**Background**

Data centres feed high-power servers, switches and UPSs from outlets in the rack. Installers need a C19 to C20 power cord: a short, detachable three-core mains cord with a female end for the equipment's inlet and a male end for the outlet. It is plugged by hand among neighbouring cords, then carries load for years in warm air. We expect to sell 200,000 a year.

We make cord sets. We cut and crimp wire, stamp, turn, cold-form, mould plastics and rubber, solder, weld, assemble and test. Cable, plating, springs, fasteners and packaging come from regular suppliers.

**Goals**

- Carry 16 A at 250 V AC, class I, losing at most 10 W.
- Leave at least 0.9 m of free cable; measure at most 1.3 m face to face.
- Unplug with one hand, without tools; the female end holds with 15 to 60 N.
- Earth connects first, parts last, and fails last if the cable is torn out.
- Cost at most €3.00 ex works.

**Constraints**

- IEC 60320 fixes the faces. Female: nose 28 x 20 mm, 20 mm long. Male: recess 29 x 21 mm, 20 mm deep; blades 6 x 2 mm, 15.5 mm long, earth 18.5 mm. Line and neutral are 13 mm apart, earth 8 mm off their line, each within 0.2 mm.
- Pins may reach 70 °C.
- The cable takes a 60 N pull at either end, moving at most 2 mm.
- Indoor use, IP20: a 12 mm test finger touches nothing live. Poles stay 3 mm apart through air.
- Insulating parts of the ends: UL 94 V-0.
- Each end fits within 37 x 28 mm and 85 mm of length, relief included.
- Mass at most 250 g.

## Design

**What 16 A asks of the cable**

The standard fixes both faces, so my freedom lies behind them. I start with the copper, because it settles the loss, the mass and much of the cost.

I take 1.0 m of free cable. With two ends of 76 mm that gives 1.15 m face to face, and about 1.08 m of conductor from crimp to crimp. At 1.0 mm² a core has 19.5 milliohm a metre at 20 °C, so line and neutral lose 2 x 1.08 x 0.0195 x 16² = 10.8 W: too much. At 1.5 mm² it is 13.3 milliohm, and the loss is 7.4 W. Going to 2.5 mm² adds 29 g of copper alone, which would take a cord of about 220 g to 249 g before any thicker insulation, and I would pay for copper that nobody asked for. So I buy H05VV-F 3G1.5, 8.2 mm across.

**Moulded on, with a rigid heart**

A screwed shell could be repaired. But each end would need two halves, a clamp and screws, all fitted by hand, and €3.00 doesn't allow that. I mould both ends onto the cable and accept that a faulty cord is scrap.

The simplest moulded end would be soft PVC shot straight round the metal. It fails at both faces. The socket contacts need air to spring in, and soft PVC at 70 °C won't keep their centres within 0.2 mm. At the male end, PVC is some hundred times less stiff than glass-filled PBT. Stiffness goes with the cube of thickness, so a PVC shroud would need a wall more than four times thicker; even 4 mm a side makes it 29 mm high, over the 28 mm limit. So each end gets a rigid insert of PBT-GF30 V0, and soft V-0 PVC goes over it for the grip and the relief.

**Six leaves that must hold, but not too hard**

Each socket contact is a U-shaped box with two leaves, 4.6 mm wide, from 0.7 mm phosphor bronze. The leaves stand 0.7 mm apart and a 2 mm blade spreads them, 0.65 mm each. The blade touches 10.5 mm ahead of the box. With a rigid root that would give about 24 N a leaf, but the box's flanges twist too, and I estimate 12 N, to be tested. The root then sees 12 x 10.5 / (4.6 x 0.7² / 6) = 335 MPa. Phosphor bronze yields at 500 to 550 MPa; ordinary brass would leave little margin and relax sooner when warm. At a friction of 0.3, six leaves hold with 6 x 12 x 0.3 = 22 N.

The bend angle matters. One degree too flat takes about 0.16 mm off the spread, and the hold drops to some 16 N, barely above the lower limit. The die therefore needs a last bend against a gauge.

The contact's flat neck steps outward by 0.6 mm to the wall of its pocket. This centres the 5 mm box in a pocket 6.2 mm high, and the spread lips stay clear. In a pocket only as high as the box they would strike the walls. Progressive stamping suits this part: one thickness, inside bends of 1.4 mm and a rolled crimp barrel, tinned afterwards.

**Keeping the melt off the springs**

The contacts have to be crimped in the open, then enclosed. A carrier with three pockets slides over them from the front, and a cap closes it from behind. The cap's three plugs, 3 mm long, wedge the necks against the pocket walls and shut out the PVC. The cap is open at its sides, so the crimped contacts are laid on it and nothing is threaded. Steps inside the pockets back the contacts when the connector is withdrawn.

Each blade enters through a slot in the nose, then a funnel that narrows to 6.4 x 2.4 mm. That guide, 0.2 mm clear a side, stops a blade that is pushed aside before the spread leaves reach their pocket's walls.

**The male end**

The shroud is one piece with the floor that holds the blades. Its recess opens from 29 x 21 mm at the floor by 0.5 degrees of draft, and its wall runs from 1.9 mm there to about 1.5 mm at the mouth. The floor is 3.5 mm thick, with slots 0.04 mm tight on the blades.

Milling a blade from 8 mm bar would turn about four fifths of the brass into chips. I cold head it instead: a 3.9 mm wire has 11.9 mm² of section and the finished blade 11.8 mm², so flattening wastes almost nothing. A shoulder 8 mm wide stops it behind the floor, and a seamless barrel takes the strands. Nickel plating protects the brass. The earth blade is the same part, 3 mm longer.

**The grip and the cable's pull**

The grips are 31 and 30 mm wide and 23.5 mm high. A solid block of PVC that thick would cool very slowly, since the time goes with the square of the thickness. Fins on the inserts split it into layers of about 7 mm at most, roughly a tenth of the time. The middle fin also parts earth from the live cores, and a rib parts line from neutral. Pins in the mould steady the outer fins; they leave four small holes in each grip, with only plastic behind them.

A thumb scoop 2 mm deep on either flat face ends in a steep ridge to pull on. Behind it, four ribs with 2.2 mm grooves form the bend relief. The ribs close on each other at a bend radius of about 16 mm. Two more ribs would make the end 84 mm long and use up the limit. A 3 mm spine ties the ribs on either side, so the relief bends freely up and down but is stiffer sideways. I accept that.

The PVC fuses to 24 mm of jacket. At 60 N the shear is 60 / (π x 8.2 x 24) = 0.1 MPa, so the crimps are spared. In both ends the earth core lies in a 3 mm bow, so it comes taut after line and neutral if the cable is torn out.

**Order of work**

Cut and strip the cable, leaving earth longer. Crimp three contacts at one end and three blades at the other. Lay the contacts on the cap and press the carrier over them. Press the blades into the shroud from behind. Lay each end in its mould with the earth core bowed aside, and shoot the body. Test continuity, polarity, earth and high voltage, then fold the cord and close it with a bought twist tie.

**Against the brief**

- Loss, 10 W: met by the conductors, 7.4 W at 20 °C and 8.8 W if they all reached 70 °C; the contacts' share is to be tested. The cable is rated 300/500 V and 16 A, and earth runs through for class I.
- Length: met, 1.0 m free (at least 0.9) and 1.15 m face to face (at most 1.3).
- Hold, 15 to 60 N: 22 N calculated, to be tested, with little margin at the low end. There is no latch, so friction alone keeps the cord in. Years of warmth relax the leaves, and the 16 N case can spare only 1 N: I must work that out, and widen the leaves if it falls short.
- One hand, no tools: no latch or screw needs a tool; the one-handed pull in a full rack is to be tried.
- Earth first and last: met at the outlet by the 3 mm lead; at the equipment it rests on the inlet's own longer earth pin, since the three socket contacts lie level. Earth failing last in a tear-out: to be tested.
- Faces: nominal sizes met, with nose 28 x 20 x 20 mm, recess 29 x 21 x 20 mm, blades 6 x 2 x 15.5 mm, earth 18.5 mm, centres 13 and 8 mm. Centres within 0.2 mm: to be tested on mouldings.
- 70 °C pins: to be tested.
- 60 N pull: the bond is lightly stressed; the 2 mm of movement is to be tested.
- Test finger: met. The slots are 7.2 x 3.2 mm, and the live leaves start about 5 mm behind the face. The male blades are dead until the outlet's nose is inside the recess.
- 3 mm through air: met. The bare blades are 6 mm apart at the closest, and solid walls part the socket contacts.
- V-0: the grades carry it, but only from a rated thickness; their makers' cards must cover 1.2 mm of PVC and 1 mm of PBT.
- Envelope, 37 x 28 x 85 mm: met. The shroud is the largest, 32.8 x 24.8 mm; each end is 76 mm long.
- Mass, 250 g: met by estimate, 220 g.
- €3.00: not costed; due before release, for 200,000 a year. Moulded-on ends, headed blades, stamped contacts and 1.5 mm² copper serve it.

Two weak spots remain. The leaf's root corner, still sharp in the model, may take a slight set at the first mating and needs a radius, and the PVC over the carrier is only 1.2 mm thick on the nose's flat faces, so the insert must sit true in the mould.

design.py (build123d, millimetres) builds the pieces and their assembly, and ends with product, the parts list, where each made piece names the folder of its shop programs.

FILE: design.py
import math
from functools import cache

from build123d import *


# Each end is built along x, from its mating face at x = 0 to the cable. Line and neutral lie above z = 0, earth below.
AXIAL = Plane.YZ

# IEC 60320 C19 nose, C20 shroud and blades
POLE_PITCH, EARTH_OFFSET = 13, 8
POLES = [(POLE_PITCH / 2, EARTH_OFFSET / 2), (-POLE_PITCH / 2, EARTH_OFFSET / 2), (0, -EARTH_OFFSET / 2)]
NOSE_W, NOSE_H, NOSE_L, NOSE_R, SLOT_W, SLOT_H = 28, 20, 20, 3.5, 7.2, 3.2
MOUTH_W, MOUTH_H, MOUTH_R, SHROUD_WALL, SHROUD_L = 29, 21, 2.5, 1.9, 21.5
BLADE_W, BLADE_T, BLADE_L, EARTH_LEAD = 6, 2, 15.5, 3
TIP_L, TIP_CUT, TIP_BEVEL = 2.5, 1, 0.3

# Grips and bend reliefs
DRAFT, CORE_DRAFT, EDGE_R = 1, 0.5, 0.5
LENGTH, GRIP_END, GRIP_H, BACK_W, BACK_H = 76, 58, 23.5, 21.5, 19
C19_GRIP_W, C19_GRIP_R, C19_RIDGE = 31, 6, 54
C20_GRIP_W, C20_GRIP_R, C20_RIDGE = 30, 5, 52.5
SCOOP_FROM, SCOOP_TO, SCOOP_DEPTH, SCOOP_R = 39, 51, 2, 4
C19_PANEL, C20_PANEL, PANEL_DEPTH = (22.5, 34, 17), (23.5, 38, 19), 0.4  # from, to, width
PIN_X, PIN_D, C19_PINS, C20_PINS = 36.5, 1.8, 14, 19  # the pins' pitch on either grip
RIBS, RIB_PITCH, RIB_T, RIB_R = 4, 4, 1.8, 2.5
RIB_W, RIB_H, RIB_STEP_W, RIB_STEP_H = 19.5, 18, 0.6, 0.4
SPINE_T, SLEEVE_D = 3, 11.5

# Carrier, cap and the shroud's spigot
WALL, SKIN, PLAY, TIGHT = 1.5, 2, 0.2, 0.04
INSERT_W, INSERT_H, INSERT_R, INNER_R = 25, 17.6, 2.5, 0.8
COLLAR_FROM, COLLAR_W, COLLAR_H, COLLAR_R = 21.5, 27.5, 20, 3
SEAT, PLUG_L, PLATE_W, GATE_D, GATE_STUB = 29, 3, 27, 2, 0.15
FIN_W, MIDDLE_T, FIN_END, FORK_AT, FORK_W, FORK_R = 24, 1.8, 54, 40.5, 12.5, 2.5
BARRIER_END, BARRIER_FOOT = 39.5, 2
ENTRY_W, ENTRY_H, FUNNEL_L, BLADE_ROOM_W, BLADE_ROOM_H, LEAF_ROOM_W = 6.4, 2.4, 0.7, 6.8, 2.8, 5.6
CHANNEL_Y, CHANNEL_H, GROOVE_W, GROOVE_END = 7, 5.2, 2.4, 16
NECK_END, NECK_DEPTH, FLOOR_END, SPIGOT_END, SPIGOT_W, SPIGOT_WALL = 23, 1, 23.5, 25, 26.5, 1.9

# Socket contacts
STRIP_T, BEND_R, CROWN_R = 0.7, 1.4, 2.1
BOX_FROM, BOX_TO, BOX_H, WEB_Y, FLANGE_Y = 18, 23, 5, 4.4, -3
LEAF_W, LEAF_ROOT, LEAF_L, LEAF_ANGLE, LIP_L, LIP_ANGLE = 4.6, 1, 9, 9, 0.75, 33
NECK_FROM, NECK_W, NECK_LEAD, JOGGLE, JOGGLE_ANGLE = 22, 7.4, 0.5, 0.6, 24
CURL_ANGLE, CRIMP_W, CRIMP_H, CRIMP_R = 305, 3.4, 2.9, 1.2
CONTACT_TURNS = [180, 180, 0]  # all necks face outward

# The blades' tails, and the crimps of both ends
SHOULDER_W, SHOULDER_END, BARREL_D, BARREL_BORE, CRIMP_AF = 8, 26, 3.4, 1.9, 2.95
CRIMP_FROM, CRIMP_TO = 32, 37
CRIMP_D = 1.3  # the strands squeezed to nine tenths of their section

# Cable H05VV-F 3G1.5, 1 m between the ends
CABLE_D, SPANS = 8.2, 50
JACKET_T, CORE_D, WIRE_D, LAY_R, STRIPPED, JACKET_END = 0.9, 2.9, 1.5, 1.7, 38.5, 52
CROTCH, CROTCH_D, CORE_DIP = 46, 4, 0.2
CORE_BOWS = [0, 0, 3]  # earth lies slack in both ends, so that it fails last if the cable is torn out

# Twist tie
TIE_D, TIE_R, TIE_CORNERS = 1.4, 6, [(-15.5, 1), (-5.5, 22.5), (28, 11), (4.5, 1)]
TWIST_AT, TWIST_WAY, TWIST_L, TWIST_PITCH, TWIST_D = (-0.5, 8, 2.5), (1, 1.5, 0), 10, 8, 1.2

# The cord as it lies: place and (yaw, pitch, roll) of ends and tie; the cable's track as x, y and lift off the floor
C19_AT, C19_TURN = (-87, -17, 21), (26, 5.5, -18)
C20_AT, C20_TURN = (-76.5, -64.5, 22.5), (43, 6, 58)
TIE_AT, TIE_TURN = (16, 28, 0), (40, -10, 0)
TRACK = [
    (-5.5, 20.5, 8.5), (16.5, 24, 10.5), (36.5, 29, 11), (56, 38, 10.5), (74, 50.5, 9.5), (90.5, 68, 8.5), (100.5, 93.5, 8), (97.5, 118, 6),
    (82, 133, 4), (63.5, 131, 1.5), (48, 113, 0), (37, 83, 1.5), (28, 55, 3), (16, 33, 2), (2, 14, 0.5), (-12.5, -0.5, 0),
    (-30.5, -9, 0), (-56.5, -21.5, 0.5), (-76, -22.5, 0.5), (-90.5, -14.5, 0), (-99, -1.5, 0), (-95.5, 12, 0), (-74.5, 24.5, 0), (-51.5, 26.5, 0),
    (-28.5, 26, 0.5), (-7.5, 29, 3), (8, 37.5, 6.5), (21, 57.5, 9), (30, 86.5, 5.5), (43.5, 124, 0.5), (61.5, 147.5, 1.5), (81, 153, 3.5),
    (99.5, 143, 3.5), (108.5, 117.5, 1.5), (104, 92, 0.5), (88.5, 66.5, 0), (68, 51.5, 0), (43.5, 39.5, 0.5), (20, 22, 2.5), (-1, 2.5, 8),
]


def pose(at, yaw, pitch, roll):
    return Pos(at) * Rot(Z=yaw) * Rot(Y=pitch) * Rot(X=roll)


def spot(place, x, y=0, z=0):
    return (place * Pos(x, y, z)).position


C19_END, C20_END = pose(C19_AT, *C19_TURN), pose(C20_AT, *C20_TURN)
CONTACT_PLACES = [Pos(0, y, z) * Rot(X=turn) for (y, z), turn in zip(POLES, CONTACT_TURNS)]
BLADE_PLACES = [Pos(0, -y, z) for y, z in POLES]
FOLD_Y = WEB_Y - STRIP_T - BEND_R  # where the box and the barrel curl off the neck's strip
POCKET_H, NECK_Y = BOX_H + 2 * JOGGLE, FOLD_Y - NECK_W
POCKET_Y = (NECK_Y - TIGHT, WEB_Y + PLAY)
FIN_GAP = EARTH_OFFSET + POCKET_H  # the carrier's fins carry on the pockets' outer walls
FIN_Z = (FIN_GAP + WALL) / 2
BARREL = Pos(0, FOLD_Y, (CRIMP_H - POCKET_H) / 2)
RELIEF_FROM, RELIEF_L = GRIP_END - 1, RIBS * RIB_PITCH + 1


def prism(x0, x1, w, h, r, taper=0, at=(0, 0)):
    """A rounded rectangle at x0, drawn to x1; it narrows by taper."""
    with BuildPart() as block:
        with BuildSketch(AXIAL.offset(x0)), Locations(at):
            RectangleRounded(w, h, r) if r else Rectangle(w, h)
        extrude(amount=abs(x1 - x0), dir=(math.copysign(1, x1 - x0), 0, 0), taper=taper)
    return block.part


def bar(x0, x1, y0, y1, h, taper=0, r=0, z=0):
    """The same from y0 to y1, with sharp corners unless r is given."""
    return prism(x0, x1, y1 - y0, h, r, taper, ((y0 + y1) / 2, z))


def rod(x0, length, d):
    return Solid.make_cylinder(d / 2, length, AXIAL.offset(x0))


def half_bar(x0, x1, w, h, r, eased=()):
    """The upper half of a bar, drafted off the parting plane; eased: the ends (0 front, -1 rear) whose edges are rounded."""
    with BuildPart() as half:
        with BuildSketch(), Locations(((x0 + x1) / 2, 0)):
            Rectangle(x1 - x0, w)
        extrude(amount=h / 2, taper=DRAFT)
        fillet(half.edges().filter_by(Axis.X).group_by(Axis.Z)[-1], r)
        for end in eased:
            fillet(half.faces().sort_by(Axis.X)[end].edges().sort_by(Axis.Z)[1:], EDGE_R)
    return half.part


def half_grip(start, ridge, w, r, panel, pins):
    """The upper half of a grip with its bend relief."""
    with BuildPart() as grip:
        add(half_bar(start, ridge, w, GRIP_H, r, eased=[0]))
        back = half_bar(ridge, GRIP_END, BACK_W, BACK_H, RIB_R)
        loft([grip.faces().sort_by(Axis.X)[-1], back.faces().sort_by(Axis.X)[-1]], ruled=True)
        above, floor = GRIP_H / 2 + 1, GRIP_H / 2 - SCOOP_DEPTH
        with BuildSketch(Plane.XZ) as scoop:  # for the thumb: a gentle way in, a steep ridge to pull on
            Polygon((SCOOP_FROM - 2, above), (SCOOP_FROM + 2 * SCOOP_DEPTH, floor), (SCOOP_TO - SCOOP_DEPTH, floor), (SCOOP_TO + 1, above), align=None)
            fillet(scoop.vertices().group_by(Axis.Y)[0], SCOOP_R)
        extrude(amount=w, both=True, mode=Mode.SUBTRACT)
        with BuildSketch(Plane.XY.offset(GRIP_H / 2)), Locations(((panel[0] + panel[1]) / 2, 0)):  # rating panel
            RectangleRounded(panel[1] - panel[0], panel[2], 1)
        extrude(amount=-PANEL_DEPTH, mode=Mode.SUBTRACT)
        with BuildSketch(Plane.XY.offset(GRIP_H / 2)), Locations((PIN_X, 0)), GridLocations(1, pins, 1, 2):  # left by the pins that steady the fins
            Circle(PIN_D / 2)
        extrude(amount=FIN_Z - GRIP_H / 2, taper=DRAFT, mode=Mode.SUBTRACT)
        for k in range(RIBS):
            x = GRIP_END + (k + 1) * RIB_PITCH
            add(half_bar(x - RIB_T, x if k < RIBS - 1 else LENGTH, RIB_W - k * RIB_STEP_W, RIB_H - k * RIB_STEP_H, RIB_R, eased=[0, -1]))
        with BuildSketch(), Locations((RELIEF_FROM, 0)):  # a spine ties the ribs on either side
            lean = math.degrees(math.atan(RIB_STEP_W / 2 / RIB_PITCH))
            Trapezoid(RIB_W + 2 * RIB_STEP_W, RELIEF_L, 90 - lean, rotation=-90, align=(Align.CENTER, Align.MIN))
        extrude(amount=SPINE_T / 2, taper=DRAFT)
    return grip.part


def outer_fins(start, foot, gap):
    """Two fins that core out the grip, and under the upper one a rib that parts line from neutral"""
    z = (gap + WALL) / 2
    fins = [prism(start, FIN_END, FIN_W, WALL, 0.4, CORE_DRAFT, (0, side * z)) for side in (1, -1)]
    return [*fins, prism(start, BARRIER_END, WALL, z - foot, 0.4, CORE_DRAFT, (0, (z + foot) / 2))]


def middle_fin(start):
    """It parts earth from line and neutral, and forks round the cable"""
    with BuildPart() as fin:
        add(prism(start, FIN_END, FIN_W, MIDDLE_T, 0.4, CORE_DRAFT))
        with BuildSketch() as fork:
            Polygon((FORK_AT, 0.5 - FORK_W / 2), (FIN_END, -FORK_W / 2), (FIN_END, FORK_W / 2), (FORK_AT, FORK_W / 2 - 0.5), align=None)
            fillet(fork.vertices().group_by(Axis.X)[0], FORK_R)
        extrude(amount=MIDDLE_T, both=True, mode=Mode.SUBTRACT)
    return fin.part


def channels():
    """Either side of the earth pocket. They lead the melt to the face early, so that it presses on the carrier from all sides alike"""
    return [prism(SEAT + WALL, 0, 2 * CHANNEL_Y, CHANNEL_H, INNER_R, -CORE_DRAFT, (side * 2 * CHANNEL_Y, -EARTH_OFFSET / 2)) for side in (1, -1)]


@cache
def carrier_outside():
    with BuildPart() as outside:
        add(prism(COLLAR_FROM, SKIN, INSERT_W, INSERT_H, INSERT_R, DRAFT))
        add(prism(SEAT, COLLAR_FROM, COLLAR_W, COLLAR_H, COLLAR_R, CORE_DRAFT))  # thicker walls where the pockets are widest
        add(channels(), mode=Mode.SUBTRACT)
        add(prism(GROOVE_END, 0, GROOVE_W, INSERT_H - 2 * WALL, INNER_R, -CORE_DRAFT, (0, INSERT_H / 2)), mode=Mode.SUBTRACT)
        add(outer_fins(SEAT, BARRIER_FOOT, FIN_GAP))
    return outside.part


def cap_plate():
    return prism(SEAT, SEAT + WALL, PLATE_W, FIN_GAP - 2 * STRIP_T, 0.4) - channels() + middle_fin(SEAT + WALL)


@cache
def shroud_outside():
    gap = INSERT_H - 2 * SPIGOT_WALL
    with BuildPart() as outside:
        add(prism(SHROUD_L, 0, MOUTH_W + 2 * SHROUD_WALL, MOUTH_H + 2 * SHROUD_WALL, MOUTH_R + SHROUD_WALL, CORE_DRAFT))
        add(prism(SHROUD_L, NECK_END, SPIGOT_W - 2 * NECK_DEPTH, INSERT_H - 2 * NECK_DEPTH, INNER_R))  # the PVC keys into this neck
        add(prism(NECK_END, SPIGOT_END, SPIGOT_W, INSERT_H, WALL))
        add(prism(FLOOR_END, SPIGOT_END, SPIGOT_W - 2 * SPIGOT_WALL, gap, 0.4), mode=Mode.SUBTRACT)
        add([*outer_fins(FLOOR_END, 0, gap), middle_fin(FLOOR_END)])
    return outside.part


def mouth():
    return prism(NOSE_L, 0, MOUTH_W, MOUTH_H, MOUTH_R, -CORE_DRAFT)  # IEC 60320 C20 recess


def slots():
    return [prism(-1, SKIN, SLOT_W, SLOT_H, EDGE_R, DRAFT, at) for at in POLES]


def entries():
    """Each funnels a blade from the full size of its slot to a close guide"""
    guides = [prism(SKIN + WALL, SKIN + FUNNEL_L, ENTRY_W, ENTRY_H, 0.2, -CORE_DRAFT, at) for at in POLES]
    return [guide + loft([slot.faces().sort_by(Axis.X)[-1], guide.faces().sort_by(Axis.X)[0]], ruled=True) for slot, guide in zip(slots(), guides)]


def jacket_end():
    return rod(JACKET_END, LENGTH / 2, CABLE_D)


def buried_lead(end, way):
    """The jacket and the fanned cores at one end (way: 1 the C19, -1 the C20)."""
    fans = [core_stretches(pole)[0 if way > 0 else -1] for pole in range(3)]
    cores = [strand(fan[1:] if way > 0 else fan[:-1], CORE_D) + strand(fan[::way][:1], WIRE_D) for fan in fans]
    crotch = Solid.make_cone(CROTCH_D / 2, CABLE_D / 2, JACKET_END - CROTCH, AXIAL.offset(CROTCH))  # where the cores run together
    return jacket_end() + crotch + [end.inverse() * core for core in cores]


def c19_insert():
    # The slits between the carrier's fins and the cap and tails are too fine to fill
    slits = prism(SEAT, SEAT + WALL, FIN_W - PLAY, 2 * FIN_Z, 0) - channels()
    tail = bar(SEAT, CRIMP_TO, NECK_Y, FOLD_Y + CRIMP_W / 2, STRIP_T + PLAY, z=(STRIP_T - PLAY - POCKET_H) / 2) + shut_barrel()
    stubs = bar(SEAT - GATE_D, SEAT + GATE_D / 2, PLATE_W / 2 - WALL, COLLAR_W / 2 + GATE_STUB, GATE_D)  # of the gates of carrier and cap
    return carrier_outside() + cap_plate() + slits + stubs + [place * tail for place in CONTACT_PLACES] + buried_lead(C19_END, 1)


def c20_insert():
    blades = [place * (make_blade(ahead) + squeezed_strands()) for place, ahead in zip(BLADE_PLACES, (0, 0, EARTH_LEAD))]
    return shroud_outside() - mouth() + blades + buried_lead(C20_END, -1)


def c19_outside():
    with BuildPart() as body:
        add(half_bar(0, NOSE_L + 1, NOSE_W, NOSE_H, NOSE_R, eased=[0]))  # IEC 60320 C19 nose
        add(half_grip(NOSE_L, C19_RIDGE, C19_GRIP_W, C19_GRIP_R, C19_PANEL, C19_PINS))
        mirror(about=Plane.XY)  # the underside is like the top
        add(rod(RELIEF_FROM, RELIEF_L, SLEEVE_D))
        add(slots(), mode=Mode.SUBTRACT)
    return body.part


def c20_outside():
    with BuildPart() as body:
        add(half_grip(SHROUD_L - 1, C20_RIDGE, C20_GRIP_W, C20_GRIP_R, C20_PANEL, C20_PINS))
        split(bisect_by=AXIAL.offset(SHROUD_L))
        mirror(about=Plane.XY)  # the underside is like the top
        add(rod(RELIEF_FROM, RELIEF_L, SLEEVE_D))
    return body.part


def make_c19_body():
    with BuildPart() as body:
        add(c19_outside())
        add(c19_insert(), mode=Mode.SUBTRACT)  # the PVC buries crimps, cores and jacket
    return body.part


def make_c20_body():
    with BuildPart() as body:
        add(c20_outside())
        add(c20_insert(), mode=Mode.SUBTRACT)  # the PVC buries crimps, cores and jacket
    return body.part


@cache
def pocket():
    """From the rear: room for plug and neck, then for the box, the leaves and the blade. The steps between them take the pull of withdrawal"""
    with BuildPart() as room:
        add(bar(SEAT, NECK_FROM - PLAY, *POCKET_Y, POCKET_H, CORE_DRAFT))
        add(bar(SEAT, BOX_FROM - PLAY, FLANGE_Y - INNER_R, POCKET_Y[1], POCKET_H, CORE_DRAFT, INNER_R + PLAY))
        add(prism(SEAT, SKIN + WALL, LEAF_ROOM_W, POCKET_H, 0.5, CORE_DRAFT))
        add(prism(BOX_FROM, SKIN + WALL, BLADE_ROOM_W, BLADE_ROOM_H, 0.4, CORE_DRAFT))
    return room.part


def make_carrier():
    # Three shut pockets in which the leaves spring freely; under 20 MPa of melt their walls give less than 0.1
    with BuildPart() as carrier:
        add(carrier_outside())
        add([*entries(), *[place * pocket() for place in CONTACT_PLACES]], mode=Mode.SUBTRACT)
    return carrier.part


def make_cap():
    # It goes between the contacts after crimping. Three tight plugs wedge their flat necks against the pockets' walls and shut out the melt
    y0, y1, floor = POCKET_Y[0] - TIGHT / 2, POCKET_Y[1] + TIGHT / 2, STRIP_T - POCKET_H / 2
    with BuildPart() as plug:
        add(bar(SEAT, SEAT - PLUG_L, y0, y1, POCKET_H + TIGHT, CORE_DRAFT))
        chamfer(plug.faces().sort_by(Axis.X)[0].edges(), PLAY)
        with Locations((SEAT, FOLD_Y, floor)):
            Box(3 * PLUG_L, 2 * NECK_W, 2 * STRIP_T, align=(Align.CENTER, Align.MAX, Align.MAX), mode=Mode.SUBTRACT)
        add(bar(SEAT - PLUG_L, SEAT - 0.5, y0 + WALL, y1 - WALL, POCKET_H - STRIP_T - 2 * WALL, DRAFT, INNER_R, STRIP_T / 2), mode=Mode.SUBTRACT)
    with BuildPart() as cap:
        add(cap_plate())
        add(prism(SEAT, SEAT + WALL, WALL + 2 * PLAY, INSERT_H, 0.4, 0, (0, INSERT_H / 2 + BARRIER_FOOT - PLAY)), mode=Mode.SUBTRACT)  # the carrier's rib passes here
        add([place * plug.part for place in CONTACT_PLACES])
    return cap.part


def make_shroud():
    with BuildPart() as shroud:
        add(shroud_outside())
        add(mouth(), mode=Mode.SUBTRACT)
        fillet(shroud.faces().sort_by(Axis.X)[0].edges(), EDGE_R)
        with BuildSketch(AXIAL.offset(NOSE_L)):  # tight slots for the blades
            with Locations(POLES):
                Circle((BLADE_W - TIGHT) / 2)
            with GridLocations(1, EARTH_OFFSET, 1, 2):
                Rectangle(MOUTH_W, BLADE_T - TIGHT, mode=Mode.INTERSECT)
        extrude(amount=FLOOR_END - NOSE_L, mode=Mode.SUBTRACT)
    return shroud.part


def blade_profile(lead):
    """Radius and place along a blade with its barrel open. The shoulder takes the pull on the shroud's floor, and the push on the PVC behind it"""
    tip = NOSE_L - BLADE_L - lead
    return [(0, tip), (BLADE_W / 2 - TIP_CUT, tip), (BLADE_W / 2, tip + TIP_L), (BLADE_W / 2, FLOOR_END), (SHOULDER_W / 2, FLOOR_END), (SHOULDER_W / 2, SHOULDER_END),
            (BARREL_D / 2, SHOULDER_END), (BARREL_D / 2, CRIMP_TO), (BARREL_BORE / 2, CRIMP_TO), (BARREL_BORE / 2, CRIMP_FROM), (0, CRIMP_FROM)]


def open_blade(lead):
    tip, face = NOSE_L - BLADE_L - lead, BLADE_T / 2
    with BuildPart() as blade:
        with BuildSketch():
            Polygon(*[(x, r) for r, x in blade_profile(lead)], align=None)
        revolve(axis=Axis.X)
        with BuildSketch(Plane.XZ):  # the two flats with their lead-in
            Polygon((tip, face - TIP_BEVEL), (tip + TIP_L, face), (SHOULDER_END, face), (SHOULDER_END, SHOULDER_W), (tip, SHOULDER_W), align=None)
            mirror(about=Plane.XZ)
        extrude(amount=SHOULDER_W, both=True, mode=Mode.SUBTRACT)
    return blade.part


@cache
def make_blade(lead=0):
    with BuildPart() as blade:
        add(open_blade(lead))
        split(bisect_by=AXIAL.offset(CRIMP_FROM), keep=Keep.BOTTOM)
        with BuildSketch(AXIAL.offset(CRIMP_FROM)):  # the seamless barrel, crimped to a hexagon round the strands
            RegularPolygon(CRIMP_AF / 2, 6, major_radius=False)
            Circle(CRIMP_D / 2, mode=Mode.SUBTRACT)
        extrude(amount=CRIMP_TO - CRIMP_FROM)
    return blade.part


def make_earth_blade():
    return make_blade(EARTH_LEAD)  # longer, so that earth makes first and breaks last


def joggle_run():
    """The straight between the two bends of the neck."""
    angle = math.radians(JOGGLE_ANGLE)
    return (JOGGLE - (2 * BEND_R + STRIP_T) * (1 - math.cos(angle))) / math.sin(angle)

@cache
def bare_contact():
    """A socket contact without its barrel. An IEC 60320 C20 blade spreads the leaves from 0.7 to 2, and each presses with 12 N"""
    z, r = (BOX_H - STRIP_T) / 2, BEND_R + STRIP_T / 2
    with BuildPart() as contact:
        with BuildSketch(AXIAL.offset(BOX_FROM)):  # the box: a U with its web at +y
            RectangleRounded(2 * WEB_Y, BOX_H, BEND_R + STRIP_T)
            RectangleRounded(2 * (WEB_Y - STRIP_T), BOX_H - 2 * STRIP_T, BEND_R, mode=Mode.SUBTRACT)
            split(bisect_by=Plane.YZ)
            with Locations((FLANGE_Y / 2, 0)), GridLocations(1, 2 * z, 1, 2):
                Rectangle(-FLANGE_Y, STRIP_T)
        extrude(amount=BOX_TO - BOX_FROM)
        with BuildLine() as leaf:
            root = Line((BOX_FROM, z), (BOX_FROM - LEAF_ROOT, z))
            knee = JernArc(root @ 1, root % 1, r, LEAF_ANGLE)
            arm = PolarLine(knee @ 1, LEAF_L, direction=knee % 1)
            crown = JernArc(arm @ 1, arm % 1, CROWN_R + STRIP_T / 2, -LEAF_ANGLE - LIP_ANGLE)
            PolarLine(crown @ 1, LIP_L, direction=crown % 1)
        with BuildSketch(AXIAL.offset(BOX_FROM)), Locations((0, z)):
            Rectangle(LEAF_W, STRIP_T)
        sweep(path=Plane.XZ * leaf.wire())
        mirror(about=Plane.XY)
        with BuildLine() as neck:  # it steps out to the pocket's wall, so that the box floats and follows the blade, and the spread lips stay clear of the walls
            root = Line((NECK_FROM, -z), (BOX_TO + LEAF_ROOT, -z))
            out = JernArc(root @ 1, root % 1, r, -JOGGLE_ANGLE)
            run = PolarLine(out @ 1, joggle_run(), direction=out % 1)
            back = JernArc(run @ 1, run % 1, r, JOGGLE_ANGLE)
            Line(back @ 1, (CRIMP_TO, -z - JOGGLE))
        with BuildSketch(AXIAL.offset(NECK_FROM)), Locations((FOLD_Y - NECK_W / 2, -z)):
            Rectangle(NECK_W, STRIP_T)
        sweep(path=Plane.XZ * neck.wire())
        chamfer(contact.edges().filter_by(Axis.Z).group_by(Axis.Y)[0].sort_by(Axis.X)[0], NECK_LEAD)  # leads the neck into its pocket
    return contact.part


def shut_barrel():
    return BARREL * prism(CRIMP_FROM, CRIMP_TO, CRIMP_W, CRIMP_H, CRIMP_R)


def squeezed_strands():
    return rod(CRIMP_FROM, CRIMP_TO - CRIMP_FROM, CRIMP_D)


@cache
def make_contact():
    with BuildPart() as contact:
        add(bare_contact())
        add(shut_barrel())  # the rolled barrel, crimped round the strands
        add(BARREL * squeezed_strands(), mode=Mode.SUBTRACT)
    return contact.part


def arcs(curve, spans):
    """A curve laid out as pairs of tangent arcs."""
    stations, edges = [(curve @ (k / spans), curve % (k / spans)) for k in range(spans + 1)], []
    for (p, u), (q, v) in zip(stations, stations[1:]):
        ahead, square = (q - p).dot(u + v), (q - p).length ** 2
        reach = square / (ahead + math.sqrt(ahead**2 + 2 * (1 - u.dot(v)) * square))
        joint = (p + q + (u - v) * reach) / 2
        edges += [Edge.make_tangent_arc(p, u, joint), Edge.make_tangent_arc(joint, (q - v * reach - joint).normalized(), q)]
    return edges


def blend(before, after, through=()):
    return Edge.make_spline([before @ 1, *through, after @ 0], [before % 1, after % 0], scale=False)


def splay(before, after, bow):
    """A core between its crimp and the jacket, its middle pushed aside by bow."""
    middle = [(before @ 1 + after @ 0) / 2 + bow] if bow.length else []
    return arcs(blend(before, after, middle), 1 + len(middle))


def strand(edges, d, bore=0):
    """A round rod or tube along the edges."""
    path = Wire(edges)
    ends = [[Wire.make_circle(size / 2, Plane(path @ t, z_dir=path % t)) for size in (d, bore) if size] for t in (0, 1)]
    walls = [face for ring in ends[0] for face in Shell.sweep(ring, path).faces()]
    return Solid(Shell(walls + [Face(rings[0], rings[1:]) for rings in ends]))


@cache
def cable_path():
    first = Edge.make_line(spot(C19_END, JACKET_END), spot(C19_END, LENGTH))
    last = Edge.make_line(spot(C20_END, LENGTH), spot(C20_END, JACKET_END))
    return [first, *arcs(blend(first, last, [Vector(x, y, lift + CABLE_D / 2) for x, y, lift in TRACK]), SPANS), last]


@cache
def core_stretches(pole):
    # From the socket contact's crimp through the jacket to the blade's crimp
    path, points = Wire(cable_path()), []
    for t in (k / (4 * SPANS) for k in range(4 * SPANS + 1)):
        x, y, z = path % t
        roll = C19_TURN[2] - t * (C19_TURN[2] + C20_TURN[2]) + 30 + 120 * pole
        points.append(spot(pose(path @ t, math.degrees(math.atan2(y, x)), -math.degrees(math.asin(z)), roll), 0, LAY_R))
    contact, blade, lay = C19_END * CONTACT_PLACES[pole] * BARREL, C20_END * BLADE_PLACES[pole], Edge.make_spline(points)
    first = Edge.make_tangent_arc(spot(contact, CRIMP_TO), Plane(contact).x_dir, spot(contact, STRIPPED, 0, CORE_DIP))
    last = Edge.make_line(spot(blade, STRIPPED), spot(blade, CRIMP_TO))
    bows = [Plane(end).y_dir * CORE_BOWS[pole] for end in (C19_END, C20_END)]
    return [first, *splay(first, lay, bows[0])], arcs(lay, 2 * SPANS), [*splay(lay, last, bows[1]), last]


def core_path(pole):
    return [edge for stretch in core_stretches(pole) for edge in stretch]


def make_jacket():
    # A plain tube
    return strand(cable_path(), CABLE_D, CABLE_D - 2 * JACKET_T)


def make_insulation(pole):
    return strand(core_path(pole)[1:-1], CORE_D, WIRE_D)


def make_conductor(pole):
    crimps = [C19_END * CONTACT_PLACES[pole] * BARREL, C20_END * BLADE_PLACES[pole]]
    return strand(core_path(pole), WIRE_D) + [place * squeezed_strands() for place in crimps]


def make_tie():
    with BuildPart() as tie:
        with BuildLine(AXIAL) as loop:
            FilletPolyline(*TIE_CORNERS, radius=TIE_R, close=True)
        with BuildSketch(Plane(loop.wire() @ 0, z_dir=loop.wire() % 0)):
            Circle(TIE_D / 2)
        sweep(path=loop.wire())
        for side in (1, -1):  # its ends, twisted under the bundle
            end = Plane(TWIST_AT, x_dir=(0, 0, side), z_dir=TWIST_WAY) * Edge.make_helix(TWIST_PITCH, TWIST_L, TIE_D / 2)
            add(strand(arcs(end, 4), TWIST_D))
    return tie.part


if __name__ == "__main__":
    assembly = Compound(children=[
        C19_END * make_c19_body(),  # C19 body-1
        C19_END * make_carrier(),  # Contact carrier-1
        *[C19_END * place * make_contact() for place in CONTACT_PLACES],  # Socket contact
        C19_END * make_cap(),  # Cap-1
        C20_END * make_c20_body(),  # C20 body-1
        C20_END * make_shroud(),  # Shroud-1
        *[C20_END * place * make_blade() for place in BLADE_PLACES[:2]],  # Blade
        C20_END * BLADE_PLACES[2] * make_earth_blade(),  # Earth blade-1
        Location() * make_jacket(),  # Cable jacket-1
        Location() * make_insulation(0),  # Line insulation-1
        Location() * make_insulation(1),  # Neutral insulation-1
        Location() * make_insulation(2),  # Earth insulation-1
        Location() * make_conductor(0),  # Line conductor-1
        Location() * make_conductor(1),  # Neutral conductor-1
        Location() * make_conductor(2),  # Earth conductor-1
        pose(TIE_AT, *TIE_TURN) * make_tie(),  # Twist tie-1
    ])

    CABLE = "mains cable H05VV-F 3G1.5, 3 x 1.5 mm2, 300/500 V, 16 A"
    CORES = {"Line": "brown", "Neutral": "blue", "Earth": "green"}  # earth is green and yellow
    WIRES = [f"{core} conductor-1" for core in CORES]
    LEAD = ["Cable jacket-1", *[f"{core} insulation-1" for core in CORES], *WIRES]
    CONTACTS = [f"Socket contact-{k}" for k in (1, 2, 3)]
    BLADES = ["Blade-1", "Blade-2", "Earth blade-1"]
    OUT_19, OUT_20 = (spot(end, 0) - spot(end, 1) for end in (C19_END, C20_END))
    UP_19 = Plane(C19_END).z_dir
    product = {
        "name": "C19 to C20 power cord",
        "yearly": 200000,
        "pieces": {
            "C19 body": {"folder": "c19_body", "material": "PVC", "finish": "#35363b plastic"},  # both bodies: soft flame-retardant plug PVC, UL 94 V-0
            "C20 body": {"folder": "c20_body", "material": "PVC", "finish": "#35363b plastic"},
            "Shroud": {"folder": "shroud", "material": "PBT-GF30 V0", "finish": "#2c2d31 plastic"},
            "Contact carrier": {"folder": "carrier", "material": "PBT-GF30 V0", "finish": "black plastic"},
            "Cap": {"folder": "cap", "material": "PBT-GF30 V0", "finish": "black plastic"},
            "Socket contact": {"folder": "contact", "material": "phosphor bronze", "finish": "tin", "set": True},
            "Blade": {"folder": "blade", "material": "brass C260", "finish": "nickel", "set": True},
            "Earth blade": {"folder": "earth_blade", "material": "brass C260", "finish": "nickel", "set": True},
            "Cable jacket": {"bought": CABLE, "material": "PVC", "finish": "#2c2d31 plastic", "grams": 52},
            **{f"{core} insulation": {"bought": CABLE, "material": "PVC", "finish": f"{colour} plastic", "grams": 7} for core, colour in CORES.items()},
            **{f"{core} conductor": {"bought": CABLE, "material": "copper", "finish": "copper", "grams": 14} for core in CORES},
            "Twist tie": {"bought": "twist tie, plastic-coated steel wire 1.4 x 100", "material": "steel wire, PVC coated", "finish": "#2c2d31 plastic", "grams": 0.4, "flexible": True},
        },
        "bodies": {"cord": []},
        "joins": [
            *[[terminal, wire, "crimp"] for terminal, wire in zip(CONTACTS + BLADES, 2 * WIRES)],
            *[["Shroud-1", blade, "press"] for blade in BLADES],
            ["Cap-1", "Contact carrier-1", "press"],
            *[["C19 body-1", insert, "overmould"] for insert in ("Contact carrier-1", "Cap-1", *CONTACTS, *LEAD)],
            *[["C20 body-1", insert, "overmould"] for insert in ("Shroud-1", *BLADES, *LEAD)],
            ["Twist tie-1", "Cable jacket-1", "tie"],
        ],
        "order": [
            {"put": ["Cap-1", *BLADES]},
            {"put": CONTACTS[:2], "from": UP_19, "travel": 2 * POCKET_H},
            {"put": CONTACTS[2:], "from": -UP_19, "travel": 2 * POCKET_H},
            {"put": LEAD, "in_place": "threaded"},
            {"put": ["Contact carrier-1"], "from": OUT_19, "travel": FIN_END},
            {"put": ["Shroud-1"], "from": OUT_20, "travel": FIN_END},
            {"put": ["C19 body-1"], "from": OUT_19, "travel": LENGTH},
            {"put": ["C20 body-1"], "from": OUT_20, "travel": LENGTH},
            {"put": ["Twist tie-1"], "in_place": "tied"},
        ],
        "spec": {
            "mates": [["C19 body-1", "C19"], ["Shroud-1", "C20"]],
            "swap": {"pull": -OUT_20, "grip": "C20 body-1", "tools": False},  # the outlet's end comes out first; contact friction holds it
            "volts": 250,
            "ip": 20,
            "amps": {copy: 16 for copy in CONTACTS[:2] + BLADES[:2]},
            "live": {copy: 250 for copy in CONTACTS[:2]},  # the blades are live too, but only while the outlet hides them
            "loads": [{"on": "C19 body-1", "newtons": 60, "way": OUT_19}, {"on": "C20 body-1", "newtons": 60, "way": OUT_20}],
            "grams": 220,
        },
    }
